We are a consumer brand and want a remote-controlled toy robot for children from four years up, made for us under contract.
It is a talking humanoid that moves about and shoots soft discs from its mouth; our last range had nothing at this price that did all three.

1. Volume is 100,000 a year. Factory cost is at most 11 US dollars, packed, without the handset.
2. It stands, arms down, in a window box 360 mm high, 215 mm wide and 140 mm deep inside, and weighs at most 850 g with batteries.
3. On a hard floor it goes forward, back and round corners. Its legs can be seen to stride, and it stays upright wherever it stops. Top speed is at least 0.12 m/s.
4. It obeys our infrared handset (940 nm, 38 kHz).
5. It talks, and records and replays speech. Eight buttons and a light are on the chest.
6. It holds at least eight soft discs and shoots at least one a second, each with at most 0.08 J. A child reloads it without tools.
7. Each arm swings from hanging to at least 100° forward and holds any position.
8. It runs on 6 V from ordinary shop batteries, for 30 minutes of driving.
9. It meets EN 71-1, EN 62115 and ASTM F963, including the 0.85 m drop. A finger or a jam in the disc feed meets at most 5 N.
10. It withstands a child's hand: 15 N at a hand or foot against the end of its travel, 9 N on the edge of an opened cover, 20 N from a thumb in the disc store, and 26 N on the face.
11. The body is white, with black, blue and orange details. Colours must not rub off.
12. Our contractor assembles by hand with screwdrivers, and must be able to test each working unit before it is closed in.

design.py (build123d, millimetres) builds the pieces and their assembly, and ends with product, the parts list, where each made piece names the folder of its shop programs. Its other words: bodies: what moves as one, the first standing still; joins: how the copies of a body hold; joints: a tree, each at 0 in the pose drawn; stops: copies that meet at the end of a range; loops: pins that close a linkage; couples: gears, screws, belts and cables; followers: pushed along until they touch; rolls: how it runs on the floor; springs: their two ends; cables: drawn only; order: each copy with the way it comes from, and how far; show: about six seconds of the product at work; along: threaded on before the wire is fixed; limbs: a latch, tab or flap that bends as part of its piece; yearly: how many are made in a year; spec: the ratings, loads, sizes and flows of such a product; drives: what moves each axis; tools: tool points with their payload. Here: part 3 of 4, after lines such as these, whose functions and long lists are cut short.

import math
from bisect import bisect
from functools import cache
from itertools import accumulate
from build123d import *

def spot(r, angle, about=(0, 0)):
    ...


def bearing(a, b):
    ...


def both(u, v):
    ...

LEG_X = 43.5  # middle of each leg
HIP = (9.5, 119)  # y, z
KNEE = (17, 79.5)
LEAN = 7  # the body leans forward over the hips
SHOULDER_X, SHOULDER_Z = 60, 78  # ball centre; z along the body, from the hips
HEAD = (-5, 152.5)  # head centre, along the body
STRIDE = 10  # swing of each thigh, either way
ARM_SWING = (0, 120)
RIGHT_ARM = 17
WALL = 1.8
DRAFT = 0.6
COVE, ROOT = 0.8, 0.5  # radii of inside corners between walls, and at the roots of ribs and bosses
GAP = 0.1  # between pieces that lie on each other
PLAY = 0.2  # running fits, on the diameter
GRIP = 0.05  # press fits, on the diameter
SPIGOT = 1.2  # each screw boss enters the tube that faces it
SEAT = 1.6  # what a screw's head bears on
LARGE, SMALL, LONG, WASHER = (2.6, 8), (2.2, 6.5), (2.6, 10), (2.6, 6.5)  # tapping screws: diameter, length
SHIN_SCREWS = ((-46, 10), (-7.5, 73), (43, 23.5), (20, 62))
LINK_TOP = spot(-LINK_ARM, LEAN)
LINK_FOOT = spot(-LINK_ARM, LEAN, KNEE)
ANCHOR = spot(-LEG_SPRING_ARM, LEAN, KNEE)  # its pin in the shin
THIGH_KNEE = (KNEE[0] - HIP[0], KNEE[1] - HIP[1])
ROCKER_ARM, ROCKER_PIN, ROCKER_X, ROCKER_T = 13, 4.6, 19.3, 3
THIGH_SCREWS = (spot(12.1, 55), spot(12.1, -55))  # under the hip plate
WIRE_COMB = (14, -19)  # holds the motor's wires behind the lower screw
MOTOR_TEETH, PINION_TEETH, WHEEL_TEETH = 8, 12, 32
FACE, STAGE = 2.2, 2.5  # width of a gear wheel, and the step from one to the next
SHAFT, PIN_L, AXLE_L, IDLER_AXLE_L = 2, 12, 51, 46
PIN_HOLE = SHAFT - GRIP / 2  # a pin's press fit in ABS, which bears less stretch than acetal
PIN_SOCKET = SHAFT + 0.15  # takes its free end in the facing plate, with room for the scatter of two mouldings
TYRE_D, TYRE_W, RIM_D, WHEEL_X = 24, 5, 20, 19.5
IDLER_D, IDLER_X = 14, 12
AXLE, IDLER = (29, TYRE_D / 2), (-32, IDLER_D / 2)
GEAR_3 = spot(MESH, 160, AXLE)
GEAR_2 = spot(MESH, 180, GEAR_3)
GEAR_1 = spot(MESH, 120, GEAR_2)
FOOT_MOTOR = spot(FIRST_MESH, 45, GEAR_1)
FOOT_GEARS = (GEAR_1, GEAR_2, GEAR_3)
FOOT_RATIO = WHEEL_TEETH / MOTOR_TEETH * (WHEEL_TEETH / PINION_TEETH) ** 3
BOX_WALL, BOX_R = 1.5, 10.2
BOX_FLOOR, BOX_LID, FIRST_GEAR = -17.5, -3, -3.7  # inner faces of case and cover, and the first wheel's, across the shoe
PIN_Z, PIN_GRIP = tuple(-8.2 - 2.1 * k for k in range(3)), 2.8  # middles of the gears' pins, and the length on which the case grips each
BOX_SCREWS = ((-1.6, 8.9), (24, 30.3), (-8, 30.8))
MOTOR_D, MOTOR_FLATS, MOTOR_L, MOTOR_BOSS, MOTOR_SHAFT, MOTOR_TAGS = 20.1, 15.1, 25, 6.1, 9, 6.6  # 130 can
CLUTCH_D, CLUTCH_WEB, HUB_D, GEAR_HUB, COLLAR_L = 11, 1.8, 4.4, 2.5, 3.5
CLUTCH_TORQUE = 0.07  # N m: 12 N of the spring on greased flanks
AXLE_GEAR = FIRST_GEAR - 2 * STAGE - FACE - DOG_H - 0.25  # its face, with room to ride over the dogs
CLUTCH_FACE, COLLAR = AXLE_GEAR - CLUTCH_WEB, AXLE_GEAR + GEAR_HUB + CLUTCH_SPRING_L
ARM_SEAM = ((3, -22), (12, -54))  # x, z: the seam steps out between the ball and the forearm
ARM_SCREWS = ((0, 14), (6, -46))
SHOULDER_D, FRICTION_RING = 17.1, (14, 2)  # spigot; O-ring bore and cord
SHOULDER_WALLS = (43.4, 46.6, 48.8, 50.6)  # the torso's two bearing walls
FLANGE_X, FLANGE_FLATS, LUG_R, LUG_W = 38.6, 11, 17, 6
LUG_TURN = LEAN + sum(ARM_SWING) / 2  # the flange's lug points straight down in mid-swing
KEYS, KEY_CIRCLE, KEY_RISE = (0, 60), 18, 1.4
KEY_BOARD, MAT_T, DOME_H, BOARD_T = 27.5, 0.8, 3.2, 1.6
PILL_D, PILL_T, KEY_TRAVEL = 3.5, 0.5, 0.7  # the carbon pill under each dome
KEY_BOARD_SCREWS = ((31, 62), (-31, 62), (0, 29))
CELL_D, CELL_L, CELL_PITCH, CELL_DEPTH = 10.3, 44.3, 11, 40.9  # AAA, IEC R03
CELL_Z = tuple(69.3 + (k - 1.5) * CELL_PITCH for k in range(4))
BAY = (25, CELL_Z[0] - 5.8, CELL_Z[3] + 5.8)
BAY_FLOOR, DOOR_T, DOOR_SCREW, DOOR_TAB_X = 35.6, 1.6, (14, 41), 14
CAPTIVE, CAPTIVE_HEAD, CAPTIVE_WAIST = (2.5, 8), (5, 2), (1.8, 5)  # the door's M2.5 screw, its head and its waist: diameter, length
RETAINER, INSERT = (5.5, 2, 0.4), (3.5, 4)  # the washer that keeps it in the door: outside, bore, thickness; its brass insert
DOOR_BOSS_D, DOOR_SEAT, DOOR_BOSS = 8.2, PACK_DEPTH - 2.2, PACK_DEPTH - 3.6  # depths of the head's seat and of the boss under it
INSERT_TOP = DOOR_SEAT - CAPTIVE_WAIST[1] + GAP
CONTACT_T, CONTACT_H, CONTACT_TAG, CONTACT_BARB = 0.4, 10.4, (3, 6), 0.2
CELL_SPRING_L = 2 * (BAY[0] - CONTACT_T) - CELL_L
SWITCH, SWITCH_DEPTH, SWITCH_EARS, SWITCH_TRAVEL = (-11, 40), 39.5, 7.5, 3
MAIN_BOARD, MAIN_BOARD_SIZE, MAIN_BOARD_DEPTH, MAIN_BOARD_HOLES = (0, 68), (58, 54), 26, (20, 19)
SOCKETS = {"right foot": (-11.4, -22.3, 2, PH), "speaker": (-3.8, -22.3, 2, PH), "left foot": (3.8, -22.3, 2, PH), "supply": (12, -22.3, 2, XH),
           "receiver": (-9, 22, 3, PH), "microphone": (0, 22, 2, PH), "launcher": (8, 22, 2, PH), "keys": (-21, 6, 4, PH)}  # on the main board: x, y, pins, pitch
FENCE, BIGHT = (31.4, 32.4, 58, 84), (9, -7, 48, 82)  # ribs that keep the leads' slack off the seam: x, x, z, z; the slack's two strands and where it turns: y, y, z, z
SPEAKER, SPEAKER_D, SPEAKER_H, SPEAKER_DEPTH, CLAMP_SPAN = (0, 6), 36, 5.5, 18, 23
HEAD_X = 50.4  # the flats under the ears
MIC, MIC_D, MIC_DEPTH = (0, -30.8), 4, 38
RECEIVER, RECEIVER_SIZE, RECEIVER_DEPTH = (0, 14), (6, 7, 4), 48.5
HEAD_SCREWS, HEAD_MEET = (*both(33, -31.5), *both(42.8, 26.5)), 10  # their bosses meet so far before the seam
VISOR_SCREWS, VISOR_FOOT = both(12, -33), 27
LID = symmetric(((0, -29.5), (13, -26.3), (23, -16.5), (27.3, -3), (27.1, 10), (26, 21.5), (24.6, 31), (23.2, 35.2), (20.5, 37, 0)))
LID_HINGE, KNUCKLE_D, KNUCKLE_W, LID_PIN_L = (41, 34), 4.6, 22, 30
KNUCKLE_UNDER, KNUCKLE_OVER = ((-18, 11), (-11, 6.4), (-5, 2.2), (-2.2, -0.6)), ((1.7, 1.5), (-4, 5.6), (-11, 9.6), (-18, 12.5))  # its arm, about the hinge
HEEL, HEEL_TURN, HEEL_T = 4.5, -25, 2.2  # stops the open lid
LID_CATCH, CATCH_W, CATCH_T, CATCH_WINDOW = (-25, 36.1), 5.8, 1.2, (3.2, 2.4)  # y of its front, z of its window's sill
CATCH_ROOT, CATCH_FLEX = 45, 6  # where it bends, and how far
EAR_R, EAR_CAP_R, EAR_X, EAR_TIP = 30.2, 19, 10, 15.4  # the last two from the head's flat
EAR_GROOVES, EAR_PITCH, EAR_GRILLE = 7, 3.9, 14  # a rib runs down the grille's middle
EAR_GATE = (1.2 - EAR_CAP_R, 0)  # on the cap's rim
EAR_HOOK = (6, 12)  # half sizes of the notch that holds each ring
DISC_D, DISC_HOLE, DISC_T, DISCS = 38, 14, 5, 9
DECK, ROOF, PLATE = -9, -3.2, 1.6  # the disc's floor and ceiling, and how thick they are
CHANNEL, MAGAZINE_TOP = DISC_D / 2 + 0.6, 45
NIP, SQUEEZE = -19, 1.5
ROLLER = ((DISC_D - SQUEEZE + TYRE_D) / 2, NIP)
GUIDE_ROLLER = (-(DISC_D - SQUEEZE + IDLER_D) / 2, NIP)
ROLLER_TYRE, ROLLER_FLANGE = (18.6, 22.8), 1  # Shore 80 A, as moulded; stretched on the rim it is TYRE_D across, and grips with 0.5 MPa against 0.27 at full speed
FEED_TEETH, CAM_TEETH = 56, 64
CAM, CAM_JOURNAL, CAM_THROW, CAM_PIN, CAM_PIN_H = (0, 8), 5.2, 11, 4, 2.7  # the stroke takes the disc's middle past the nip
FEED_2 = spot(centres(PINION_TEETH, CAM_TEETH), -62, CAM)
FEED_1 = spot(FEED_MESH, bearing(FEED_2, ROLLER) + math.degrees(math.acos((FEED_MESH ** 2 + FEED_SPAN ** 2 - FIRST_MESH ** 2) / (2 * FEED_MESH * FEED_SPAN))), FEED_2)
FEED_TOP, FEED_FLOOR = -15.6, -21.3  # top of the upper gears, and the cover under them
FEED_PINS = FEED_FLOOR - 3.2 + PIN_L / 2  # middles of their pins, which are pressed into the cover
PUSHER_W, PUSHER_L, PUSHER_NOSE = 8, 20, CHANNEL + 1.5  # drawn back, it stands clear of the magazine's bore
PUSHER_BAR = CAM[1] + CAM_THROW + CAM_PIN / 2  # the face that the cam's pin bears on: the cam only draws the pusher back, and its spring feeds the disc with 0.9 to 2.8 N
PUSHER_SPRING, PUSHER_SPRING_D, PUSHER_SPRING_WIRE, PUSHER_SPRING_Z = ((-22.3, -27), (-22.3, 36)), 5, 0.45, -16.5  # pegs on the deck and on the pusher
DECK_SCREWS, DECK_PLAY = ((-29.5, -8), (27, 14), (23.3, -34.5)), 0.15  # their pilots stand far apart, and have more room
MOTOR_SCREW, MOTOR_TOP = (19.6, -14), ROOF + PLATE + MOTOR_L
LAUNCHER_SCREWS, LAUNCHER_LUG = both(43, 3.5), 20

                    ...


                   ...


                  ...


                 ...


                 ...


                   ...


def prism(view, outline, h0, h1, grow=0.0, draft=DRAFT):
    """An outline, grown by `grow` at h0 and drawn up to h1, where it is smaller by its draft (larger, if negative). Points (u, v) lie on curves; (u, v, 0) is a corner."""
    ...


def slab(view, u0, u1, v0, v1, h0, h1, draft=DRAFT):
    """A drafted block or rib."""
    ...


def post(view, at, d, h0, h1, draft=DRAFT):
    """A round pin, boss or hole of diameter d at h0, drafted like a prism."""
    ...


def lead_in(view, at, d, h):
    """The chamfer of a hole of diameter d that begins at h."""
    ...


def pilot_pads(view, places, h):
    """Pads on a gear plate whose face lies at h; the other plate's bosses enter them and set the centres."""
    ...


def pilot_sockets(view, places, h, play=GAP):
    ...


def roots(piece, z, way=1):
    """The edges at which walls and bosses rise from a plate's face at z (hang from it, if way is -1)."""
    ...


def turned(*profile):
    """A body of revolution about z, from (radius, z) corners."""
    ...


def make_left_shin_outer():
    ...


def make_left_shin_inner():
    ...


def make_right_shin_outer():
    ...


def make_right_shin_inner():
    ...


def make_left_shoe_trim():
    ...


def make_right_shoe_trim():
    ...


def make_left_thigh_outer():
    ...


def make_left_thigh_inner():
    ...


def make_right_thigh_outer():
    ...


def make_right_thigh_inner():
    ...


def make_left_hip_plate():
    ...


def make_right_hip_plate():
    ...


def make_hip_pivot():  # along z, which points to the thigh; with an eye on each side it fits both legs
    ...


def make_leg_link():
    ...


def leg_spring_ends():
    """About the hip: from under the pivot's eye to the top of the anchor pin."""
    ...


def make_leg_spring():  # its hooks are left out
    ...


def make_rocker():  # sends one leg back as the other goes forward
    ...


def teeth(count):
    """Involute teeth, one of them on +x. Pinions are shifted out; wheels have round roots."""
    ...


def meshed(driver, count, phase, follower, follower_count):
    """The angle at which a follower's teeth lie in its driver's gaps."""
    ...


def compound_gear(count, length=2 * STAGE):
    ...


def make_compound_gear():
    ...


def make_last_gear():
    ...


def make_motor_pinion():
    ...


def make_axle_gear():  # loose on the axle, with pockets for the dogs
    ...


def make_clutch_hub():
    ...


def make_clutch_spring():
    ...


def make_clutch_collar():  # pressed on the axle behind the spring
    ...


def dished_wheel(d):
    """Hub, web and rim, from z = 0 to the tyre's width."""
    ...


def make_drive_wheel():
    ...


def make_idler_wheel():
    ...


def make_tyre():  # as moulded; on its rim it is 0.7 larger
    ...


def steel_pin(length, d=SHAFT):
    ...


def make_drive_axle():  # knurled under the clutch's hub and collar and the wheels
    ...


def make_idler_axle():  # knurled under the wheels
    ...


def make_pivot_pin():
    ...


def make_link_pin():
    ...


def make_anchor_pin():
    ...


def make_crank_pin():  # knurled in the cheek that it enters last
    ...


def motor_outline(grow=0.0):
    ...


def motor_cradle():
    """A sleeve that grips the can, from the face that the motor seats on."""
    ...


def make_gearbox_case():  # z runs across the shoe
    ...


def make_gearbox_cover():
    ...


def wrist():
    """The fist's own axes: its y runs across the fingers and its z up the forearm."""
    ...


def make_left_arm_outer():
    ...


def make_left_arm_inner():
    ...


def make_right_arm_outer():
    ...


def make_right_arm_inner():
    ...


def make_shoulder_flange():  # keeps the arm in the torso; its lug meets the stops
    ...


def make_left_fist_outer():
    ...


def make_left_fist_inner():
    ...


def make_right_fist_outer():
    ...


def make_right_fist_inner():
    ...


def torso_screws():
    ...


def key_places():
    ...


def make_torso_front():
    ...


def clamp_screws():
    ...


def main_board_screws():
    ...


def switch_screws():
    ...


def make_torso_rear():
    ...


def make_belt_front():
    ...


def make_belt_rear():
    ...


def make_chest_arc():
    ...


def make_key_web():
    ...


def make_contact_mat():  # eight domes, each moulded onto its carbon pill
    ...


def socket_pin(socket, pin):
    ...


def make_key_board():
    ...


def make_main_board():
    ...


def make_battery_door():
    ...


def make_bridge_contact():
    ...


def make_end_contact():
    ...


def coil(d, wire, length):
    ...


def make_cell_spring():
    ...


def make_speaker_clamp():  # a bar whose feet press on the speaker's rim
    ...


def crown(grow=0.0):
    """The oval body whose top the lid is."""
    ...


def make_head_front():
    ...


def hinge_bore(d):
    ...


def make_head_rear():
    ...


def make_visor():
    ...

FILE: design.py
def lid_knuckle():
    y, z = LID_HINGE
    with BuildPart() as knuckle:
        with BuildSketch(Plane.YZ):
            Polygon(*((y + u, z + v) for u, v in KNUCKLE_UNDER + KNUCKLE_OVER), align=None)
            SlotCenterPoint(spot(HEEL / 2, HEEL_TURN, LID_HINGE), spot(HEEL, HEEL_TURN, LID_HINGE), HEEL_T)
            with Locations(LID_HINGE):
                Circle(KNUCKLE_D / 2)
        extrude(amount=KNUCKLE_W / 2, both=True)
        add(hinge_bore(SHAFT + PLAY), mode=Mode.SUBTRACT)
    return knuckle.part


def catch_window():
    y, z = LID_CATCH
    return slab(FRONT, -CATCH_WINDOW[0] / 2, CATCH_WINDOW[0] / 2, z, z + CATCH_WINDOW[1], -y - CATCH_T - 0.5, 1 - y, 0)


def lid_catch():
    """A springy tongue, whose window snaps over the head's barb; a lift of the lip lets it go."""
    y, z = LID_CATCH
    with BuildPart() as tongue:
        add(slab(DOWN, -CATCH_W / 2, CATCH_W / 2, y - 0.1, y + CATCH_T, -CATCH_ROOT - 1.2, 1.8 - z, 0.6))
        chamfer(tongue.edges().group_by(Axis.Z)[0].sort_by(Axis.Y)[0], 0.4)
        add(catch_window(), mode=Mode.SUBTRACT)
    return tongue.part


def nail_gap():
    """The room for a fingernail under the lip."""
    return crown(-1) & slab(UP, -7, 7, LID[0][1] - 5, LID[0][1] + 0.6, 34, 55)


@cache
def make_lid():
    with BuildPart() as lid:
        add(prism(UP, LID, 31, 55))
        add(post(UP, (0, LID[0][1] + 5), 14.5, 34, 55))  # finger lip
        add(crown(), mode=Mode.INTERSECT)
        add(crown(-WALL), mode=Mode.SUBTRACT)
        add(nail_gap(), mode=Mode.SUBTRACT)
        add([lid_knuckle(), lid_catch()])
    return lid.part


def make_lid_pin():  # knurled in the lug that it enters last
    return steel_pin(LID_PIN_L)


def ear_hooks():
    """Each ring hooks behind the head's wall; a window over each hook lets the mould form it."""
    wide, reach = EAR_HOOK[0] - GAP, EAR_HOOK[1] - 0.15
    hooks, windows = [], []
    for way in (1, -1):
        hooks += [slab(DOWN, -wide, wide, *sorted((way * (reach - 1.6), way * reach)), -0.5, WALL + 1.7, 0), slab(DOWN, -wide, wide, *sorted((way * reach, way * (reach + 2.6))), WALL + GAP, WALL + 1.7, 0)]
        windows += [slab(DOWN, -wide - 0.3, wide + 0.3, *sorted((way * reach, way * (reach + 3))), -3, WALL + GAP, 0)]
    return hooks, windows


def make_ear_ring():  # about z, from the head's flat
    seat = EAR_CAP_R + GAP
    with BuildPart() as ring:
        with BuildSketch(Plane.XZ) as section:
            with BuildLine():
                Polyline((seat + 1.6, EAR_X - 0.9), (seat + 1.4, EAR_X), (seat + 0.1, EAR_X), (seat, 1.5), (0, 1.5), (0, 0), (seat + 1.4, 0), (seat + 1.5, EAR_X - 3.2), (seat + 2.6, EAR_X - 3.4))
                ThreePointArc((seat + 2.6, EAR_X - 3.4), (EAR_R - 4, 3.8), (EAR_R - WALL, 0))
                Line((EAR_R - WALL, 0), (EAR_R, 0))
                ThreePointArc((EAR_R, 0), (EAR_R - 3.3, 5.6), (seat + 1.6, EAR_X - 0.9))
            make_face()
            for corner in ((seat, 1.5), (seat + 1.5, EAR_X - 3.2)):
                fillet(section.vertices().sort_by_distance(corner)[0], COVE)
        revolve(axis=Axis.Z)
        hooks, windows = ear_hooks()
        add(hooks)
        add(windows, mode=Mode.SUBTRACT)
        add(slab(UP, EAR_CAP_R - 2.5, seat + 0.5, -1, 1, 1, 3.5, 0))  # clocks the cap
        add(post(UP, EAR_GATE, 2.4, 0, 1.5 + COVE, 0), mode=Mode.SUBTRACT)  # room for the stub of its gate
    return ring.part


def ear_dome(grow=0.0):
    r = EAR_CAP_R + grow
    with BuildPart() as dome:
        with BuildSketch(Plane.XZ):
            with BuildLine():
                Polyline((0, EAR_TIP + grow), (0, 1.5), (r, 1.5), (r - 0.15, EAR_X + 0.8 + grow))
                TangentArc((0, EAR_TIP + grow), (r - 0.15, EAR_X + 0.8 + grow), tangent=(1, 0))
            make_face()
        revolve(axis=Axis.Z)
    return dome.part


def make_ear_cap():
    rows = [EAR_PITCH * (k - (EAR_GROOVES - 1) / 2) for k in range(EAR_GROOVES)]
    grooves = [slab(UP, *sorted((way * 0.9, way * math.sqrt(EAR_GRILLE ** 2 - y ** 2))), y - 0.7, y + 0.7, EAR_X, EAR_TIP + 1, -3) for y in rows for way in (1, -1)]
    with BuildPart() as cap:
        add(ear_dome())
        fillet(cap.edges().filter_by(GeomType.CIRCLE).sort_by(SortBy.LENGTH)[-2], 1.2)
        add((Part() + grooves) - ear_dome(-0.6), mode=Mode.SUBTRACT)
        chamfer(cap.edges().group_by(Axis.Z)[0], ROOT)  # clears the ring's inside corner
        with BuildPart(mode=Mode.SUBTRACT) as hollow:
            add(ear_dome(-WALL))
            fillet(hollow.edges().filter_by(GeomType.CIRCLE).sort_by(SortBy.LENGTH)[-2], COVE)
        add(slab(UP, EAR_CAP_R - 3, EAR_CAP_R + 1, -1.1, 1.1, 1, 3.7, 0), mode=Mode.SUBTRACT)
    return cap.part


# ======== Launcher, in the head's axes, its gears greased
def make_disc():
    with BuildPart() as disc:
        Cylinder(DISC_D / 2, DISC_T, align=(Align.CENTER, Align.CENTER, Align.MIN))
        Hole(DISC_HOLE / 2)
    return disc.part


def plate(z, thick, corners, radius):
    with BuildPart() as sheet:
        with BuildSketch(Plane.XY.offset(z)) as outline:
            Polygon(*corners, align=None)
            fillet(outline.vertices(), radius)
        extrude(amount=thick, dir=(0, 0, 1))
    return sheet.part


def guide_pin_hole():
    middle = (DECK + ROOF) / 2
    return post(UP, GUIDE_ROLLER, SHAFT + PLAY, middle - PIN_L / 2 - 0.2, middle + PIN_L / 2 + 0.2, 0)


def feed_gears():
    """Each feed gear's place and its upper face."""
    return (FEED_1, FEED_TOP), (FEED_2, FEED_TOP + STAGE - FACE)


def spring_peg(at, top):
    """Ends so close over the feed cover that the spring's eye can't leave it."""
    return post(DOWN, at, 2.8, -top, -FEED_FLOOR - 0.3)

def make_deck():
    under = DECK - PLATE
    with BuildPart() as deck:
        add(plate(under, PLATE, [(0, -51.3), (23, -47), (34, -38), (43, -22), (43, -8), (33, 16), (28, 37), (15, 43.6), (-15, 43.6), (-28, 37), (-34, 0), (-34, -26), (-23, -47)], 4))
        with BuildSketch(Plane.XY.offset(DECK)):  # the walls that guide the disc
            for r, mode in ((CHANNEL + 1.5, Mode.ADD), (CHANNEL, Mode.SUBTRACT)):
                Circle(r, mode=mode)
                Rectangle(2 * r, 46, align=(Align.CENTER, Align.MAX), mode=mode)
            with Locations((0, NIP)):
                Rectangle(60, 19, mode=Mode.SUBTRACT)
            Rectangle(PUSHER_W + 1, 30, align=(Align.CENTER, Align.MIN), mode=Mode.SUBTRACT)
        extrude(amount=ROOF - DECK, taper=DRAFT)
        fillet(roots(deck.part, DECK), ROOT)
        for at in DECK_SCREWS:  # double-ended bosses, whose ends pilot the magazine and the feed cover
            for view, root, end in ((UP, under, ROOF), (DOWN, -under, -FEED_FLOOR)):
                add([post(view, at, 2 * SMALL[0] + 0.4, root, end), post(view, at, 2 * SMALL[0], end, end + SPIGOT, 0)])
            add([post(DOWN, at, round(0.8 * SMALL[0], 1), -ROOF - SPIGOT, -DECK), post(UP, at, round(0.8 * SMALL[0], 1), FEED_FLOOR - SPIGOT, under)], mode=Mode.SUBTRACT)
        for at, top in feed_gears():
            add(post(DOWN, at, 4.4, -under, -top - GAP))
            add([post(UP, at, PIN_SOCKET, top, FEED_PINS + PIN_L / 2 + GAP, 0), lead_in(UP, at, PIN_SOCKET, top + GAP)], mode=Mode.SUBTRACT)
        add([post(DOWN, GUIDE_ROLLER, 4.4, -under, -under + 3), post(UP, GUIDE_ROLLER, 4.4, DECK, DECK + 0.3, 0), spring_peg(PUSHER_SPRING[0], under)])
        fillet(roots(deck.part, under, -1), ROOT)
        add([guide_pin_hole(), lead_in(DOWN, GUIDE_ROLLER, SHAFT + PLAY, -DECK - 0.3), post(UP, ROLLER, 7, under, DECK, 0)], mode=Mode.SUBTRACT)
        add(slab(UP, -PUSHER_W / 2 - 0.15, PUSHER_W / 2 + 0.15, PUSHER_NOSE - 2 * CAM_THROW - GAP, PUSHER_NOSE + PUSHER_L + GAP, under, DECK, 0), mode=Mode.SUBTRACT)
    return deck.part


def make_magazine():
    top = ROOF + PLATE
    with BuildPart() as magazine:
        add(plate(ROOF, PLATE, [(22, -46.5), (41.5, -28), (41.5, -6), (46.5, 4), (46.5, LAUNCHER_LUG + 1), (12, 27), (-12, 27), (-46.5, LAUNCHER_LUG + 1), (-46.5, 4), (-32, -25), (-22, -46.5)], 2))
        add(post(UP, (0, 0), 2 * CHANNEL + 4.4, top, MAGAZINE_TOP))
        fillet(roots(magazine.part, top), COVE)
        add(Location((*ROLLER, top), (0, 0, 90)) * motor_cradle())
        add(pilot_pads(UP, DECK_SCREWS, ROOF))
        for x, z in LAUNCHER_SCREWS:  # forked lugs, whose screws keep the roof down on the head's ledges
            add(slab(UP, x - 3.3, x + 3.3, LAUNCHER_LUG - SEAT - 0.05, LAUNCHER_LUG + 0.05, top, z + 2.8))
            add([post(REAR, (x, z), SMALL[0] + 0.3, 5, 20, 0), slab(UP, x - SMALL[0] / 2 - 0.15, x + SMALL[0] / 2 + 0.15, 5, 20, z, z + 4, 0)], mode=Mode.SUBTRACT)
        add([post(UP, GUIDE_ROLLER, 4.4, top, top + 2.8), post(DOWN, MOTOR_SCREW, 2 * SMALL[0], -MOTOR_TOP, -top, -DRAFT)])
        add(Rot(0, 0, bearing((0, 0), MOTOR_SCREW)) * slab(UP, CHANNEL, math.hypot(*MOTOR_SCREW), -2.2, 2.2, top, MOTOR_TOP))  # ties the boss to the tube
        add([post(DOWN, MOTOR_SCREW, round(0.8 * SMALL[0], 1), -MOTOR_TOP, SMALL[1] - MOTOR_TOP), post(UP, MOTOR_SCREW, 2.8, ROOF, MOTOR_TOP - SMALL[1] - PLATE)], mode=Mode.SUBTRACT)
        add(post(DOWN, (0, 0), 2 * CHANNEL + 1, -MAGAZINE_TOP, -ROOF), mode=Mode.SUBTRACT)
        add([guide_pin_hole(), lead_in(UP, GUIDE_ROLLER, SHAFT + PLAY, ROOF), post(UP, ROLLER, MOTOR_BOSS + GAP, ROOF, top, 0)], mode=Mode.SUBTRACT)
        add(pilot_sockets(UP, DECK_SCREWS, ROOF, DECK_PLAY), mode=Mode.SUBTRACT)
    return magazine.part


def make_motor_clamp():  # holds the launcher's motor down by the boss on its back
    with BuildPart() as clamp:
        with BuildSketch():
            SlotCenterPoint(spot(math.dist(ROLLER, MOTOR_SCREW) / 2, bearing(ROLLER, MOTOR_SCREW), ROLLER), MOTOR_SCREW, 2 * SMALL[0] + 0.3)
            with Locations(ROLLER):
                Circle(MOTOR_BOSS / 2 + 1.8)
                Circle((MOTOR_BOSS + PLAY) / 2, mode=Mode.SUBTRACT)
            with Locations(MOTOR_SCREW):
                Circle((SMALL[0] + 0.3) / 2, mode=Mode.SUBTRACT)
        extrude(amount=SEAT)
    return clamp.part


def make_feed_cover():
    low, rail = FEED_FLOOR - PLATE, DECK - 2 * PLATE - GAP - 0.25
    with BuildPart() as cover:
        add(plate(low, PLATE, [(-34, -13), (-27, -31), (-17, -31), (-8, -24), (18, -24), (19, -38.8), (27, -38.8), (37, -18), (31.5, 17), (20, 38.5), (-25, 38.5), (-34, -2)], 3))
        add([slab(UP, 17.2, 18.8, 5, 37, FEED_FLOOR, rail), slab(UP, -18.8, -17.2, -5, 37, FEED_FLOOR, rail)])  # the pusher runs on these
        fillet(roots(cover.part, FEED_FLOOR), ROOT)
        for at, top in feed_gears():
            seat = top - 2 * STAGE - GAP
            add([post(UP, at, 4.4, FEED_FLOOR, seat), post(DOWN, at, 4.6, -low, PIN_L / 2 - FEED_PINS + 1)])
            add([post(UP, at, PIN_HOLE, FEED_PINS - PIN_L / 2, seat, 0), lead_in(DOWN, at, SHAFT - 0.2, -seat)], mode=Mode.SUBTRACT)
        add([post(UP, CAM, 8.4, FEED_FLOOR, FEED_TOP - FACE - GAP), *pilot_pads(DOWN, DECK_SCREWS, -FEED_FLOOR)])
        add([post(UP, CAM, CAM_JOURNAL + PLAY, low, FEED_TOP, -DRAFT), lead_in(DOWN, CAM, CAM_JOURNAL + PLAY, FACE + GAP - FEED_TOP)], mode=Mode.SUBTRACT)
        add(pilot_sockets(DOWN, DECK_SCREWS, -FEED_FLOOR, DECK_PLAY), mode=Mode.SUBTRACT)
    return cover.part


def make_roller():  # about the motor's shaft, with its pinion at the foot
    low = (DECK + ROOF - TYRE_W) / 2
    with BuildPart() as roller:
        add(Pos(0, 0, low) * dished_wheel(RIM_D))
        add(post(UP, (0, 0), ROLLER_TYRE[1], low, low + ROLLER_FLANGE, 0))  # the tyre stands on this flange
        add(post(DOWN, (0, 0), 5.6, -low, -FEED_TOP - 1))
        extrude(Pos(0, 0, FEED_TOP + 1) * teeth(MOTOR_TEETH), FACE + 1.2, (0, 0, -1))
        add(post(UP, (0, 0), SHAFT - GRIP, ROOF + PLATE - MOTOR_SHAFT - 0.6, low + 1, 0), mode=Mode.SUBTRACT)
        add(post(DOWN, (0, 0), 1.8, -low, -FEED_TOP - 2), mode=Mode.SUBTRACT)
    return roller.part


def make_roller_tyre():  # drawn as moulded
    with BuildPart() as tyre:
        Cylinder(ROLLER_TYRE[1] / 2, TYRE_W - ROLLER_FLANGE, align=(Align.CENTER, Align.CENTER, Align.MIN))
        fillet(tyre.edges().filter_by(GeomType.CIRCLE), 0.5)
        Hole(ROLLER_TYRE[0] / 2)
    return tyre.part


def make_feed_gear():
    return compound_gear(FEED_TEETH)


def make_cam_gear():  # its pin is on +x
    foot = FEED_TOP - FEED_FLOOR + PLATE + PLAY
    with BuildPart() as gear:
        extrude(teeth(CAM_TEETH), FACE, (0, 0, -1))
        add(post(UP, (CAM_THROW, 0), CAM_PIN, 0, CAM_PIN_H, 0))
        add(post(UP, (0, 0), CAM_JOURNAL, -foot, 0, -DRAFT))
        add([post(UP, (0, 0), round(0.8 * LARGE[0], 1), -foot, 0, 0), post(DOWN, (CAM_THROW, 0), 1.8, -CAM_PIN_H, 0.4, 0)], mode=Mode.SUBTRACT)
    return gear.part


def make_pusher():
    top = DECK - PLATE - GAP
    low, back, (x, y) = top - PLATE, PUSHER_NOSE + PUSHER_L, PUSHER_SPRING[1]
    tongue = PUSHER_W / 2 + 1.5, PUSHER_NOSE - 2 * CAM_THROW - 2  # shuts the deck's slot from below over the whole stroke, so that no finger reaches the gears
    with BuildPart() as pusher:
        add(plate(low, PLATE, [tongue, (tongue[0], PUSHER_BAR - 2), (18.6, PUSHER_BAR - 2), (18.6, back - 3), (6, back), (-6, back), (x - 2.5, y + 2), (x - 2.5, y - 4),
                               (-18.6, y - 8), (-18.6, PUSHER_BAR - 2), (-tongue[0], PUSHER_BAR - 2), (-tongue[0], tongue[1])], 1))
        add(slab(UP, -PUSHER_W / 2, PUSHER_W / 2, PUSHER_NOSE, back, top, DECK + DISC_T - 1))  # pushes the lowest disc and carries the next
        add(slab(DOWN, -CAM_THROW - 3, CAM_THROW + 3, PUSHER_BAR, PUSHER_BAR + 1.4, -low, -FEED_TOP - 0.6, 0))
        add(spring_peg((x, y), low))
        fillet(roots(pusher.part, low, -1), ROOT)
        with BuildPart(mode=Mode.SUBTRACT) as hollow:
            add(slab(UP, 1.5 - PUSHER_W / 2, PUSHER_W / 2 - 1.5, PUSHER_NOSE + 1.5, back - 1.5, low - ROOT, DECK + DISC_T - 2.5))
            fillet(hollow.edges() - hollow.edges().group_by(Axis.Z)[0], COVE)
    return pusher.part


def pusher_spring_ends():
    return [spot(1.3, turn, peg) for peg, turn in zip(PUSHER_SPRING, (90, -90))]


def make_pusher_spring():  # its hooks are left out
    return coil(PUSHER_SPRING_D, PUSHER_SPRING_WIRE, math.dist(*pusher_spring_ends()))


# ======== Bought parts
def make_motor():  # its front on z = 0, the can under it
    with BuildPart() as motor:
        extrude(motor_outline(), 5 - MOTOR_L)
        fillet(motor.faces().sort_by(Axis.Z)[-1].edges(), 0.9)
        extrude(Pos(0, 0, 5 - MOTOR_L) * motor_outline(-0.5), -5)  # end cap
        add([post(UP, (0, 0), MOTOR_BOSS, 0, 1.6, 0), post(DOWN, (0, 0), MOTOR_BOSS, MOTOR_L, MOTOR_L + 1.5, 0)])
        add([slab(DOWN, x - 0.2, x + 0.2, -1, 1, MOTOR_L, MOTOR_L + 3, 0) for x in (MOTOR_TAGS, -MOTOR_TAGS)])
        Cylinder(SHAFT / 2 + 0.02, 5.2, mode=Mode.SUBTRACT)
    return motor.part


def make_motor_shaft():
    with BuildPart() as shaft:
        add(post(UP, (0, 0), SHAFT, -2.5, MOTOR_SHAFT, 0))
        chamfer(shaft.edges().group_by(Axis.Z)[-1], 0.2)
    return shaft.part


def make_speaker():  # its rim on z = 0, the magnet under it
    r = SPEAKER_D / 2
    with BuildPart() as speaker:
        add(turned((0, -1.1), (5.8, -2.2), (r - 3.2, -0.5), (r - 2.4, -0.5), (r - 2.4, 0), (r, 0), (r, -1.2), (r - 2.7, -1.2), (r - 3.1, -3.5), (8, -3.5), (8, -SPEAKER_H), (0, -SPEAKER_H)))
        add(slab(DOWN, -3, 3, -14.2, -8.3, 3.5, 4.1, 0))  # solder pads
    return speaker.part


def make_microphone():  # its port on z = 0
    with BuildPart() as microphone:
        Cylinder(MIC_D / 2, 1.5, align=(Align.CENTER, Align.CENTER, Align.MAX))
        fillet(microphone.edges().filter_by(GeomType.CIRCLE), 0.2)
        add([post(DOWN, at, 0.9, 1.5, 1.7, 0) for at in both(0.85, 0)])  # solder pads
    return microphone.part


def make_receiver():  # its face on z = 0, its legs bent back
    w, h, t = RECEIVER_SIZE
    with BuildPart() as receiver:
        Box(w, h, t, align=(Align.CENTER, Align.CENTER, Align.MAX))
        with Locations(*((k * 2.54, 0, -t) for k in (-1, 0, 1))):
            Box(0.5, 0.4, 3, align=(Align.CENTER, Align.CENTER, Align.MAX))
    return receiver.part


def make_switch():  # the face of its plate on z = 0
    top = Align.CENTER, Align.CENTER, Align.MAX
    with BuildPart() as switch:
        Box(2 * SWITCH_EARS + 4.5, 5.8, 0.5, align=top)
        Box(10.6, 5.8, 5.5, align=top)
        Box(3 + SWITCH_TRAVEL, 3.1, 2, align=top, mode=Mode.SUBTRACT)
        with Locations((0, 0, -1.5)):  # the slider's room
            Box(5.2 + SWITCH_TRAVEL, 4.3, 1.1, align=top, mode=Mode.SUBTRACT)
        with Locations(*both(SWITCH_EARS, 0)):
            Hole(SMALL[0] / 2 + 0.1)
        with Locations(*((k * SWITCH_TRAVEL, 0, -5.5) for k in (-1, 0, 1))):
            Box(0.4, 1.6, 3, align=top)  # tags
    return switch.part


def make_switch_lever():
    with BuildPart() as lever:
        add([slab(UP, -1.5, 1.5, -1.5, 1.5, -1.55, 10, 0), slab(UP, -2.5, 2.5, -2.1, 2.1, -2.55, -1.55, 0)])
    return lever.part


def make_cell():  # AAA, IEC R03
    r = CELL_D / 2
    with BuildPart() as cell:
        add(turned((0, 0), (r - 0.4, 0), (r, 0.5), (r, CELL_L - 1.7), (r - 0.4, CELL_L - 1.2), (1.85, CELL_L - 1.2), (1.85, CELL_L), (0, CELL_L)))
    return cell.part


def make_contact_pill():
    with BuildPart() as pill:
        Cylinder(PILL_D / 2, PILL_T, align=(Align.CENTER, Align.CENTER, Align.MIN))
    return pill.part


def make_door_screw():  # backed out of its insert, it hangs in the door by its waist
    (d, length), (head, high), (waist, free) = CAPTIVE, CAPTIVE_HEAD, CAPTIVE_WAIST
    with BuildPart() as screw:
        add(turned((0, -length), (d / 2 - 0.3, -length), (d / 2, 0.3 - length), (d / 2, -free), (waist / 2, -free), (waist / 2, 0), (head / 2, 0), (head / 2, 0.58 * high), (head / 3, high), (0, high)))
        with Locations((0, 0, high)):
            for turn in (0, 90):
                Box(d, 0.22 * d, d / 2, rotation=(0, 0, turn), align=(Align.CENTER, Align.CENTER, Align.MAX), mode=Mode.SUBTRACT)
    return screw.part


def make_screw_retainer():  # the screw is wound through it once; its bore is smaller than the thread
    with BuildPart() as washer:
        Cylinder(RETAINER[0] / 2, RETAINER[2], align=(Align.CENTER, Align.CENTER, Align.MAX))
        Hole(RETAINER[1] / 2)
    return washer.part


def make_door_insert():
    with BuildPart() as insert:
        Cylinder(INSERT[0] / 2, INSERT[1], align=(Align.CENTER, Align.CENTER, Align.MAX))
        Hole(CAPTIVE[0] / 2)
    return insert.part


def make_friction_ring():
    with BuildPart() as ring:
        Torus(sum(FRICTION_RING) / 2, FRICTION_RING[1] / 2)
    return ring.part


@cache
def make_screw(size, washer=0):
    """A pan-head tapping screw with a cross recess, and a washer of that diameter formed under its head."""
    d, length = size
    r, high = round(1.9 * d, 1) / 2, 0.83 * d
    with BuildPart() as screw:
        add(turned((0, -length), (0.1 * d, -length), (d / 2, 0.8 * d - length), (d / 2, 0), (r, 0), (r, 0.58 * high), (0.67 * r, high), (0, high)))
        if washer:
            add(post(UP, (0, 0), washer, 0, 0.6, 0))
        with Locations((0, 0, high)):
            for turn in (0, 90):
                Box(d, 0.22 * d, d / 2, rotation=(0, 0, turn), align=(Align.CENTER, Align.CENTER, Align.MAX), mode=Mode.SUBTRACT)
    return screw.part


# ======== Where everything stands
def facing(view, at, h):
    """Axes at height h over the seam, whose z points the way that the view's height runs."""
    origin = view(*at, h)
    way = view(*at, h + 1) - origin
    return Plane(origin, x_dir=(0, 1, 0) if way.X else (1, 0, 0), z_dir=way).location


def twin(place):
    """The same place on the robot's right."""
    plane = Plane(place)
    (x, y, z), u, w = plane.origin, plane.x_dir, plane.z_dir
    return Plane((-x, y, z), x_dir=(u.X, -u.Y, -u.Z), z_dir=(-w.X, w.Y, w.Z)).location


def pair(*places):
    return [*places, *map(twin, places)]


def in_arms(*places):
    return [*(ARMS[0] * place for place in places), *(ARMS[1] * twin(place) for place in places)]


BODY = Location((0, *HIP), (LEAN, 0, 0))
SKULL = BODY * Pos(0, *HEAD)
SHINS, THIGHS = pair(Pos(LEG_X, 0, 0)), pair(Pos(LEG_X, *HIP))
BOXES = [shin * Plane.YZ.location for shin in SHINS]  # both feet have the same gearbox
SHOULDER = Pos((BODY * Pos(SHOULDER_X, 0, SHOULDER_Z)).position)
ARMS = SHOULDER, twin(SHOULDER) * Rot(-RIGHT_ARM, 0, 0)
FISTS = in_arms(wrist())
EARS = pair(SKULL * facing(OUT, (0, 0), HEAD_X))
FLIP = Rot(180, 0, 0)

PHASE_3 = meshed(AXLE, WHEEL_TEETH, 0, GEAR_3, PINION_TEETH)
PHASE_2 = meshed(GEAR_3, WHEEL_TEETH, PHASE_3, GEAR_2, PINION_TEETH)
PHASE_1 = meshed(GEAR_2, WHEEL_TEETH, PHASE_2, GEAR_1, PINION_TEETH)
FEED_PHASE_2 = meshed(CAM, CAM_TEETH, 90, FEED_2, PINION_TEETH)
FEED_PHASE_1 = meshed(FEED_2, FEED_TEETH, FEED_PHASE_2, FEED_1, PINION_TEETH)
GEARS = [*(box * Location((*at, FIRST_GEAR - k * STAGE), phase) for box in BOXES for k, (at, phase) in enumerate(zip(FOOT_GEARS, (PHASE_1, PHASE_2)))),
         SKULL * Location((*FEED_1, FEED_TOP), FEED_PHASE_1)]
PINS = [*(box * Pos(*at, z) for box in BOXES for at, z in zip(FOOT_GEARS, PIN_Z)),
        *(SKULL * Pos(*at, FEED_PINS) for at in (FEED_1, FEED_2)), SKULL * Pos(*GUIDE_ROLLER, (DECK + ROOF) / 2)]
MOTORS = [*(box * Pos(*FOOT_MOTOR, BOX_LID + BOX_WALL) * FLIP for box in BOXES), SKULL * Location((*ROLLER, ROOF + PLATE), 90) * FLIP]
WHEELS = [shin * facing(view, AXLE, WHEEL_X + TYRE_W) * FLIP for shin in SHINS for view in (OUT, IN)]
IDLERS = [shin * facing(view, IDLER, IDLER_X + TYRE_W) * FLIP for shin in SHINS for view in (OUT, IN)]
ROLLERS = [SKULL * Pos(*at, (DECK + ROOF - TYRE_W) / 2) for at in (ROLLER, GUIDE_ROLLER)]
CELLS = [BODY * facing(view, (CELL_DEPTH, z), BAY[0] - CONTACT_T - CELL_L) for view, z in zip((OUT, IN, OUT, IN), CELL_Z)]  # plus and minus alternate
SWITCH_PLACE = BODY * facing(REAR, SWITCH, SWITCH_DEPTH)
SPEAKER_PLACE = BODY * facing(REAR, SPEAKER, SPEAKER_DEPTH) * Rot(0, 0, 90)
MAIN_PLACE, KEY_PLACE = BODY * facing(FRONT, MAIN_BOARD, -MAIN_BOARD_DEPTH), BODY * facing(FRONT, KEYS, KEY_BOARD - BOARD_T)
MIC_PLACE, RECEIVER_PLACE = SKULL * facing(FRONT, MIC, MIC_DEPTH), SKULL * facing(FRONT, RECEIVER, RECEIVER_DEPTH)
HEAD_SEAT = SPIGOT + SEAT
LEG_SPRING = Pos(0, *leg_spring_ends()[0]) * Rot(bearing(*leg_spring_ends()) - 90, 0, 0)  # about the hip


def contact_place(way, z):
    return BODY * Plane((way * BAY[0], BAY_FLOOR, z), x_dir=(0, 0, way), z_dir=(-way, 0, 0)).location


END_CONTACTS = [contact_place(1, CELL_Z[0]), contact_place(1, CELL_Z[3])]

if __name__ == "__main__":
    large, small = make_screw(LARGE), make_screw(SMALL)
    gear, pin, motor, shaft, tyre, idler, disc = make_compound_gear(), make_pivot_pin(), make_motor(), make_motor_shaft(), make_tyre(), make_idler_wheel(), make_disc()
    assembly = Compound(children=[
        BODY * make_torso_front(),  # Torso front-1
        BODY * make_torso_rear(),  # Torso rear-1
        *[BODY * facing(REAR, at, HEAD_SEAT - meet) * large for at, meet in torso_screws()],  # Torso screw
        BODY * make_belt_front(),  # Belt front-1
        BODY * make_belt_rear(),  # Belt rear-1
        BODY * make_chest_arc(),  # Chest arc-1
        BODY * make_key_web(),  # Key web-1
        KEY_PLACE * Pos(0, 0, BOARD_T) * make_contact_mat(),  # Contact mat-1
        *[KEY_PLACE * Pos(x - KEYS[0], z - KEYS[1], BOARD_T + KEY_TRAVEL) * make_contact_pill() for x, z in key_places()],  # Contact pill
        KEY_PLACE * make_key_board(),  # Key board-1
        *[BODY * facing(REAR, at, BOARD_T - KEY_BOARD) * small for at in KEY_BOARD_SCREWS],  # Key board screw
        MAIN_PLACE * make_main_board(),  # Main board-1
        *[BODY * facing(FRONT, at, BOARD_T - MAIN_BOARD_DEPTH) * small for at in main_board_screws()],  # Main board screw
        SPEAKER_PLACE * make_speaker(),  # Speaker-1
        BODY * facing(FRONT, SPEAKER, SPEAKER_H + 0.3 - SPEAKER_DEPTH) * make_speaker_clamp(),  # Speaker clamp-1
        *[BODY * facing(FRONT, at, SPEAKER_H + 0.3 + SEAT - SPEAKER_DEPTH) * small for at in clamp_screws()],  # Clamp screw
        SWITCH_PLACE * make_switch(),  # Power switch-1
        SWITCH_PLACE * Pos(-SWITCH_TRAVEL / 2, 0, 0) * make_switch_lever(),  # Switch lever-1
        *[BODY * facing(FRONT, at, 0.5 - SWITCH_DEPTH) * small for at in switch_screws()],  # Switch screw
        *[place * make_end_contact() for place in END_CONTACTS],  # End contact
        *[contact_place(way, z + CELL_PITCH / 2) * make_bridge_contact() for way, z in zip((-1, 1, -1), CELL_Z)],  # Bridge contact
        *[place * Pos(0, 0, -CELL_SPRING_L) * make_cell_spring() for place in CELLS],  # Cell spring
        *[place * make_cell() for place in CELLS],  # Cell
        BODY * make_battery_door(),  # Battery door-1
        BODY * facing(REAR, DOOR_SCREW, DOOR_SEAT) * make_door_screw(),  # Door screw-1
        BODY * facing(REAR, DOOR_SCREW, DOOR_BOSS - GAP) * make_screw_retainer(),  # Screw retainer-1
        BODY * facing(REAR, DOOR_SCREW, INSERT_TOP) * make_door_insert(),  # Door insert-1
        BODY * facing(FRONT, (0, 0), ROCKER_ARM - ROCKER_T / 2) * make_rocker(),  # Rocker-1
        *[place * make_screw(WASHER, 8) for place in (BODY * facing(REAR, (0, 0), ROCKER_T / 2 + GAP - ROCKER_ARM), SKULL * facing(DOWN, CAM, PLATE + PLAY - FEED_FLOOR))],  # Washer screw

        SKULL * make_head_front(),  # Head front-1
        SKULL * make_head_rear(),  # Head rear-1
        *[SKULL * facing(REAR, at, HEAD_SEAT - HEAD_MEET) * large for at in HEAD_SCREWS],  # Head screw
        SKULL * make_visor(),  # Visor-1
        *[SKULL * facing(REAR, at, SEAT - VISOR_FOOT) * small for at in VISOR_SCREWS],  # Visor screw
        SKULL * make_lid(),  # Lid-1
        SKULL * facing(OUT, LID_HINGE, 0) * make_lid_pin(),  # Lid pin-1
        *[place * make_ear_ring() for place in EARS],  # Ear ring
        *[place * make_ear_cap() for place in EARS],  # Ear cap
        MIC_PLACE * make_microphone(),  # Microphone-1
        RECEIVER_PLACE * make_receiver(),  # Infrared receiver-1
        SKULL * make_deck(),  # Deck-1
        SKULL * make_magazine(),  # Magazine-1
        SKULL * make_feed_cover(),  # Feed cover-1
        SKULL * Pos(0, 0, MOTOR_TOP) * make_motor_clamp(),  # Motor clamp-1
        SKULL * facing(UP, MOTOR_SCREW, MOTOR_TOP + SEAT) * small,  # Motor screw-1
        *[SKULL * facing(view, at, h) * small for view, h in ((UP, ROOF + HEAD_SEAT), (DOWN, HEAD_SEAT - FEED_FLOOR)) for at in DECK_SCREWS],  # Deck screw
        *[SKULL * facing(FRONT, at, SEAT + 0.05 - LAUNCHER_LUG) * small for at in LAUNCHER_SCREWS],  # Launcher screw
        SKULL * Location(ROLLER, meshed(FEED_1, WHEEL_TEETH, FEED_PHASE_1, ROLLER, MOTOR_TEETH)) * make_roller(),  # Roller-1
        ROLLERS[0] * Pos(0, 0, ROLLER_FLANGE) * make_roller_tyre(),  # Roller tyre-1
        SKULL * Location((*FEED_2, FEED_TOP - STAGE - FACE), FEED_PHASE_2) * FLIP * make_feed_gear(),  # Feed gear-1
        SKULL * Location((*CAM, FEED_TOP), 90) * make_cam_gear(),  # Cam gear-1
        SKULL * make_pusher(),  # Pusher-1
        SKULL * facing(REAR, (PUSHER_SPRING[0][0], PUSHER_SPRING_Z), pusher_spring_ends()[0][1]) * make_pusher_spring(),  # Pusher spring-1
        *[SKULL * Pos(0, 0, DECK + k * DISC_T) * disc for k in range(DISCS)],  # Disc

        ARMS[0] * make_left_arm_outer(),  # Left arm outer-1
        ARMS[0] * make_left_arm_inner(),  # Left arm inner-1
        FISTS[0] * make_left_fist_outer(),  # Left fist outer-1
        FISTS[0] * make_left_fist_inner(),  # Left fist inner-1
        ARMS[1] * make_right_arm_outer(),  # Right arm outer-1
        ARMS[1] * make_right_arm_inner(),  # Right arm inner-1
        FISTS[1] * make_right_fist_outer(),  # Right fist outer-1
        FISTS[1] * make_right_fist_inner(),  # Right fist inner-1
        *[place * make_friction_ring() for place in in_arms(facing(OUT, (0, 0), SHOULDER_WALLS[0] + 1.3 - SHOULDER_X))],  # Friction ring
        *[place * make_shoulder_flange() for place in in_arms(facing(OUT, (0, 0), FLANGE_X - SHOULDER_X) * Rot(0, 0, LUG_TURN))],  # Shoulder flange
        *[place * large for place in in_arms(facing(IN, ARM_SCREWS[0], HEAD_SEAT - ARM_SEAM[0][0]), facing(IN, (0, 0), SHOULDER_X - FLANGE_X))],  # Arm screw
        *[place * make_screw(LONG) for place in in_arms(facing(IN, ARM_SCREWS[1], SEAT - ARM_SEAM[1][0]))],  # Elbow screw

        THIGHS[0] * make_left_thigh_outer(),  # Left thigh outer-1
        THIGHS[0] * make_left_thigh_inner(),  # Left thigh inner-1
        THIGHS[0] * make_left_hip_plate(),  # Left hip plate-1
        THIGHS[1] * make_right_thigh_outer(),  # Right thigh outer-1
        THIGHS[1] * make_right_thigh_inner(),  # Right thigh inner-1
        THIGHS[1] * make_right_hip_plate(),  # Right hip plate-1
        *[place * small for place in pair(*(THIGHS[0] * facing(OUT, at, HEAD_SEAT) for at in THIGH_SCREWS))],  # Thigh screw
        *[BODY * facing(view, (0, 0), LEG_X) * make_hip_pivot() for view in (OUT, IN)],  # Hip pivot
        *[thigh * facing(OUT, LINK_TOP, 0) * Rot(0, 0, bearing(HIP, KNEE)) * make_leg_link() for thigh in THIGHS],  # Leg link
        *[shin * facing(OUT, LINK_FOOT, 0) * make_link_pin() for shin in SHINS],  # Link pin
        *[place * make_crank_pin() for place in pair(THIGHS[0] * facing(OUT, LINK_TOP, 0))],  # Crank pin
        *[shin * facing(OUT, ANCHOR, 0) * make_anchor_pin() for shin in SHINS],  # Anchor pin
        *[thigh * LEG_SPRING * make_leg_spring() for thigh in THIGHS],  # Leg spring
        SHINS[0] * make_left_shin_outer(),  # Left shin outer-1
        SHINS[0] * make_left_shin_inner(),  # Left shin inner-1
        SHINS[1] * make_right_shin_outer(),  # Right shin outer-1
        SHINS[1] * make_right_shin_inner(),  # Right shin inner-1
        *[place * large for place in pair(*(SHINS[0] * facing(IN, at, HEAD_SEAT) for at in SHIN_SCREWS))],  # Shin screw
        *[shin * make_left_shoe_trim() for shin in SHINS],  # Left shoe trim
        *[shin * make_right_shoe_trim() for shin in SHINS],  # Right shoe trim

        *[box * make_gearbox_case() for box in BOXES],  # Gearbox case
        *[box * make_gearbox_cover() for box in BOXES],  # Gearbox cover
        *[box * Pos(*at, BOX_LID + HEAD_SEAT) * small for box in BOXES for at in BOX_SCREWS],  # Gearbox screw
        *[place * motor for place in MOTORS],  # Motor
        *[place * shaft for place in MOTORS],  # Motor shaft
        *[box * Location((*FOOT_MOTOR, FIRST_GEAR + GAP), meshed(GEAR_1, WHEEL_TEETH, PHASE_1, FOOT_MOTOR, MOTOR_TEETH)) * make_motor_pinion() for box in BOXES],  # Motor pinion
        *[place * gear for place in GEARS],  # Compound gear
        *[box * Location((*GEAR_3, FIRST_GEAR - 2 * STAGE), PHASE_3) * make_last_gear() for box in BOXES],  # Last gear
        *[place * pin for place in PINS],  # Pivot pin
        *[box * Pos(*AXLE, AXLE_GEAR) * make_axle_gear() for box in BOXES],  # Axle gear
        *[box * Pos(*AXLE, CLUTCH_FACE) * make_clutch_hub() for box in BOXES],  # Clutch hub
        *[box * Pos(*AXLE, AXLE_GEAR + GEAR_HUB) * make_clutch_spring() for box in BOXES],  # Clutch spring
        *[box * Pos(*AXLE, COLLAR) * make_clutch_collar() for box in BOXES],  # Clutch collar
        *[box * Pos(*AXLE) * make_drive_axle() for box in BOXES],  # Drive axle
        *[place * make_drive_wheel() for place in WHEELS],  # Drive wheel
        *[place * tyre for place in WHEELS],  # Tyre
        *[box * Pos(*IDLER) * make_idler_axle() for box in BOXES],  # Idler axle
        *[place * idler for place in (*IDLERS, ROLLERS[1])],  # Idler wheel
    ])


# ======== The product
def copies(name, *numbers):
    return [f"{name}-{n}" for n in numbers]


def share(name, each, k):
    """The copies of leg or arm k (0 left, 1 right), where each has so many."""
    return copies(name, *range(k * each + 1, (k + 1) * each + 1))


def point(place, *at):
    return [round(v, 3) for v in (place * Pos(*at)).position]


def heading(place, *way):
    return [round(v, 5) for v in (Location((0, 0, 0), place.orientation) * Pos(*way)).position]


def hinge(name, on, place, axis=(0, 0, 1), **words):
    return {"name": name, "type": "hinge", "on": on, "moves": words.pop("moves", name), "at": point(place), "axis": heading(place, *axis), **words}


def slide(name, place, axis, travel, **words):
    return {**hinge(name, "body", place, axis, **words), "type": "slide", "range": [0, travel]}


def mesh(follower, driver, ratio, *between):
    return {"follows": follower, "drive": driver, "ratio": -ratio, "between": list(between)}


def put(names, way=None, travel=30, **words):
    step = {"put": [names] if isinstance(names, str) else names, **words}
    return step if way is None else {**step, "from": way, "travel": travel}


def group(name, *steps):
    return {"group": name, "steps": list(steps)}


def made(material, finish, *names):
    return {name: {"folder": name.lower().replace(" ", "_"), "material": material, "finish": finish} for name in names}


def bought(what, *names, **words):
    return {name: {"bought": what, **words} for name in names}


def handed(*names):
    return [f"{side} {name}" for side in ("Left", "Right") for name in names]

def wire(colour, *way, d=0.9):
    """A wire through (body, place, x, y, z) points: 28 AWG, or 24 AWG if it is 1.4 across."""
    points = [Vector(*point(*p[1:])) for p in way]
    runs = [(b - a).normalized() for a, b in zip(points, points[1:])]
    turns = [(a + b).normalized() for a, b in zip([runs[0], *runs], [*runs, runs[-1]])]
    return {"d": d, "finish": f"{colour} plastic", "through": [[p[0], list(at), [round(v, 3) for v in turn]] for p, at, turn in zip(way, points, turns)]}


def fixed(place, *points, shift=(0, 0, 0)):
    return [("body", place, *(v + by for v, by in zip(p, shift))) for p in points]


def plug(name, pin):
    """A wire leaves its socket on the main board straight up; its crimped plug is left out"""
    return fixed(MAIN_PLACE, *((*socket_pin(SOCKETS[name], pin), BOARD_T + h) for h in (0, 8)))


def slack(x, start, turn):
    """A bight of about 80 mm in the middle of the chest, so that the lead is plugged in with the back lying open."""
    (rear, front), way = BIGHT[:2], math.copysign(1, turn - start)
    return fixed(BODY, (x, rear, start), (x, rear, turn), (x, (rear + front) / 2, turn + way * (rear - front) / 2), (x, front, turn), (x, front, start))


X, UPWARD, REARWARD = [1, 0, 0], heading(BODY, 0, 0, 1), heading(BODY, 0, 1, 0)
MINUS_X, DOWNWARD, FORWARD = ([-v for v in way] for way in (X, UPWARD, REARWARD))
MOTOR_TORQUE, MOTOR_STALL, MOTOR_RPM, STAGE_YIELD = 0.0007, 0.0036, 9000, 0.9
bodies, joins, joints, stops, loops, couples, drives, springs, cables, order = {"body": ["Torso front-1"]}, [], [], [], [], [], [], [], [], []


def drive(joint, motor, ratio, stages, clutch=math.inf):
    gain = ratio * STAGE_YIELD ** stages
    return {"joint": joint, "by": [f"Motor-{motor}", f"Motor shaft-{motor}"], "rated": round(MOTOR_TORQUE * gain, 3), "peak": round(min(MOTOR_STALL * gain, clutch), 2), "speed": round(6 * MOTOR_RPM / ratio)}


for k, (Side, outward, inward) in enumerate((("Left", X, MINUS_X), ("Right", MINUS_X, X))):
    side, n, way = Side.lower(), k + 1, outward[0]
    arm_out, arm_in, fist_out, fist_in, thigh_out, thigh_in, hip_plate, shin_out, shin_in = (
        f"{Side} {name}-1" for name in ("arm outer", "arm inner", "fist outer", "fist inner", "thigh outer", "thigh inner", "hip plate", "shin outer", "shin inner"))
    arm, thigh, shin, link, wheels, idlers, rotor = (f"{side} {name}" for name in ("arm", "thigh", "shin", "link", "wheels", "idlers", "rotor"))
    gears, gear_names = [*share("Compound gear", 2, k), f"Last gear-{n}"], [f"{side} gear {i}" for i in (1, 2, 3)]
    clutch = [f"{name}-{n}" for name in ("Clutch hub", "Axle gear", "Clutch spring", "Clutch collar")]
    drive_wheels, tyres, idler_wheels, arm_screws = share("Drive wheel", 2, k), share("Tyre", 2, k), share("Idler wheel", 2, k), [f"Elbow screw-{n}", *share("Arm screw", 2, k)]
    trims = f"Left shoe trim-{n}", f"Right shoe trim-{n}"
    bodies |= {
        arm: [arm_out, arm_in, fist_out, fist_in, f"Friction ring-{n}", f"Shoulder flange-{n}", *arm_screws],
        thigh: [thigh_out, thigh_in, hip_plate, *share("Thigh screw", 2, k), f"Leg spring-{n}"],
        shin: [shin_out, shin_in, *trims, *share("Shin screw", 4, k), f"Gearbox case-{n}", f"Gearbox cover-{n}", *share("Gearbox screw", 3, k), *share("Pivot pin", 3, k), f"Link pin-{n}", f"Anchor pin-{n}", f"Motor-{n}"],
        link: [f"Leg link-{n}"],
        wheels: [f"Drive axle-{n}", *clutch, *drive_wheels, *tyres],
        idlers: [f"Idler axle-{n}", *idler_wheels],
        rotor: [f"Motor shaft-{n}", f"Motor pinion-{n}"],
        **{name: [copy] for name, copy in zip(gear_names, gears)}}
    joins += [[fist_in, fist_out, "glue"], [hip_plate, thigh_out, "glue"], [trims[k], shin_out, "glue"], [trims[1 - k], shin_in, "glue"], [f"Ear cap-{n}", f"Ear ring-{n}", "glue"],
              [f"Motor-{n}", f"Gearbox cover-{n}", "press"], [f"Motor pinion-{n}", f"Motor shaft-{n}", "press"],
              *([copy, f"Drive axle-{n}", "press"] for copy in (clutch[0], clutch[3], *drive_wheels)), *([a, b, "press"] for a, b in zip(tyres, drive_wheels)),
              *([copy, f"Idler axle-{n}", "press"] for copy in idler_wheels), *([copy, f"Gearbox case-{n}", "press"] for copy in share("Pivot pin", 3, k)), [f"Crank pin-{n}", f"Hip pivot-{n}", "press"]]
    springs += [{"copy": f"Leg spring-{n}", **{end: [body, point(THIGHS[k], 0, *at)] for end, body, at in zip(("from", "to"), ("body", shin), leg_spring_ends())}}]
    swing = [a - k * RIGHT_ARM for a in ARM_SWING]
    joints += [hinge(f"{side} shoulder", "body", ARMS[k], MINUS_X, moves=arm, range=swing, holds_by=[f"Friction ring-{n}", "Torso front-1"]),
               hinge(f"{side} hip", "body", THIGHS[k], X, moves=thigh, range=[-STRIDE, STRIDE], holds_by="load"),  # swung and held by the two feet's drives, which run in turn
               hinge(f"{side} knee", thigh, SHINS[k] * Pos(0, *KNEE), X, moves=shin, range=[-STRIDE, STRIDE]),
               hinge(link, "body", THIGHS[k] * Pos(0, *LINK_TOP), X),
               hinge(wheels, shin, BOXES[k] * Pos(*AXLE)), hinge(idlers, shin, BOXES[k] * Pos(*IDLER)), hinge(rotor, shin, BOXES[k] * Pos(*FOOT_MOTOR)),
               *(hinge(name, shin, BOXES[k] * Pos(*at)) for name, at in zip(gear_names, FOOT_GEARS))]
    stops += [{"joint": f"{side} shoulder", "at": at, "between": [f"Shoulder flange-{n}", half]} for at, half in zip(swing, ("Torso rear-1", "Torso front-1"))]
    stops += [{"joint": f"{side} hip", "at": at, "between": [thigh_in, "Torso front-1"]} for at in (-STRIDE, STRIDE)]
    loops += [{"between": [link, shin], "at": point(SHINS[k], 0, *LINK_FOOT), "axis": X},
              {"between": ["rocker", thigh], "type": "slot", "at": point(BODY, way * ROCKER_X, -ROCKER_ARM, 0), "axis": REARWARD, "along": heading(BODY, *spot(1, bearing((0, 0), (way * ROCKER_ARM, ROCKER_X))), 0)}]
    train, train_copies = [rotor, *gear_names, wheels], [f"Motor pinion-{n}", *gears, f"Axle gear-{n}"]
    couples += [mesh(train[i], train[i + 1], WHEEL_TEETH / (PINION_TEETH if i else MOTOR_TEETH), *train_copies[i:i + 2]) for i in (3, 2, 1, 0)]
    drives += [drive(wheels, n, FOOT_RATIO, 4, CLUTCH_TORQUE)]
    order += [
        group(f"{side} motor", put([f"Motor-{n}", f"Motor shaft-{n}"]), put(f"Motor pinion-{n}", MINUS_X)),
        group(f"{side} axle", put(f"Drive axle-{n}"), put(clutch[0], MINUS_X), *(put(copy, X, 45) for copy in clutch[1:])),
        *(group(f"{side} wheel {i + 1}", put(drive_wheels[i]), put(tyres[i], (MINUS_X, X)[i])) for i in (0, 1)),
        group(f"{side} gearbox", put(f"Gearbox case-{n}"), put(share("Pivot pin", 3, k), X), put(f"@{side} axle", X, 45), *(put(copy, X) for copy in gears[::-1]),
              put(f"Gearbox cover-{n}", X, 45), put(share("Gearbox screw", 3, k), X), put(f"@{side} motor", X, 45), put(f"@{side} wheel 1", X), put(f"@{side} wheel 2", MINUS_X)),
        group(idlers, put(f"Idler axle-{n}"), put(idler_wheels[0], X), put(idler_wheels[1], MINUS_X)),
        group(f"{side} crank", put(f"Hip pivot-{n}"), put(f"Leg link-{n}", FORWARD), put(f"Crank pin-{n}", outward)),
        # The leg is built up in its inner halves; the motor's lead is laid in the comb and its plug passed through the pivot before the thigh is shut.
        group(f"{side} leg", put(shin_in), put(f"@{side} gearbox", outward, 70), put(f"@{idlers}", outward, 60), put(thigh_in, outward, 40), put(f"@{side} crank", outward, 45),
              put([f"Link pin-{n}", f"Anchor pin-{n}"], outward, 40), put(f"Leg spring-{n}", outward), put(thigh_out, outward), put(share("Thigh screw", 2, k), outward),
              put(shin_out, outward, 50), put(share("Shin screw", 4, k), inward, 45), put(hip_plate, outward), put(trims[0], X, 40), put(trims[1], MINUS_X, 40)),
        group(f"{side} fist", put(fist_out), put(fist_in, inward)),
        group(arm, put(arm_out), put(f"@{side} fist", inward, 40), put(arm_in, inward, 50), put(arm_screws[:2], inward, 40), put(f"Friction ring-{n}", inward), put(f"Shoulder flange-{n}", inward), put(arm_screws[2], inward)),
        group(f"{side} ear", put(f"Ear ring-{n}"), put(f"Ear cap-{n}", outward))]
    for pin, colour in enumerate(("red", "black")):  # through the hip pivot, between the thigh's screws, through the comb and past the knee's axis
        u = pin - 0.5
        y, z = FOOT_MOTOR[0] + 2 * u * MOTOR_TAGS, FOOT_MOTOR[1]
        apart = -1.1 * way * u
        x = apart - way * 1.3
        cables += [wire(colour, *plug(f"{side} foot", pin), *slack(way * 14.5 + 1.1 * u, BIGHT[2] + 8, BIGHT[3]),
                        *fixed(BODY, (way * 11, -2, 20), (way * 10, 0, 8), (way * 12, 0, 2), (way * 18, 0, 0), (way * 34, 0, 0), (way * 49, 0, 0), shift=(0, 1.1 * u, 0)),
                        *((thigh, THIGHS[k], *p) for p in ((way * 9, 4.5, 1.1 * u), (way * 6.5, 11, -1 + 1.1 * u), (x + way * 2, WIRE_COMB[0], -8), (x, WIRE_COMB[0], WIRE_COMB[1] + 3),
                                                           (x, WIRE_COMB[0], WIRE_COMB[1] - 3), (apart, *THIGH_KNEE))),
                        *((shin, SHINS[k], *p) for p in ((apart, 14, 68), (5, 10 + 3 * u, 54), (16, FOOT_MOTOR[0] + 7 * u, 46), (23.4, y + 1.5 - 3 * pin, 41), (25, y, z + 1))))]

bodies |= {"rocker": ["Rocker-1"], "lid": ["Lid-1"], "power switch": ["Switch lever-1"], "feed cam": ["Cam gear-1", "Washer screw-2"], "feed gear 2": ["Feed gear-1"], "feed gear 1": ["Compound gear-5"],
           "roller": ["Motor shaft-3", "Roller-1", "Roller tyre-1"], "guide roller": ["Pivot pin-9", "Idler wheel-5"], "pusher": ["Pusher-1"], "shot": ["Disc-1"],
           "stack": share("Disc", DISCS, 0)[1:]}
CONTACTS = ["End contact-1", *copies("Bridge contact", 1, 2, 3), "End contact-2"]
PILLS = share("Contact pill", len(key_places()), 0)
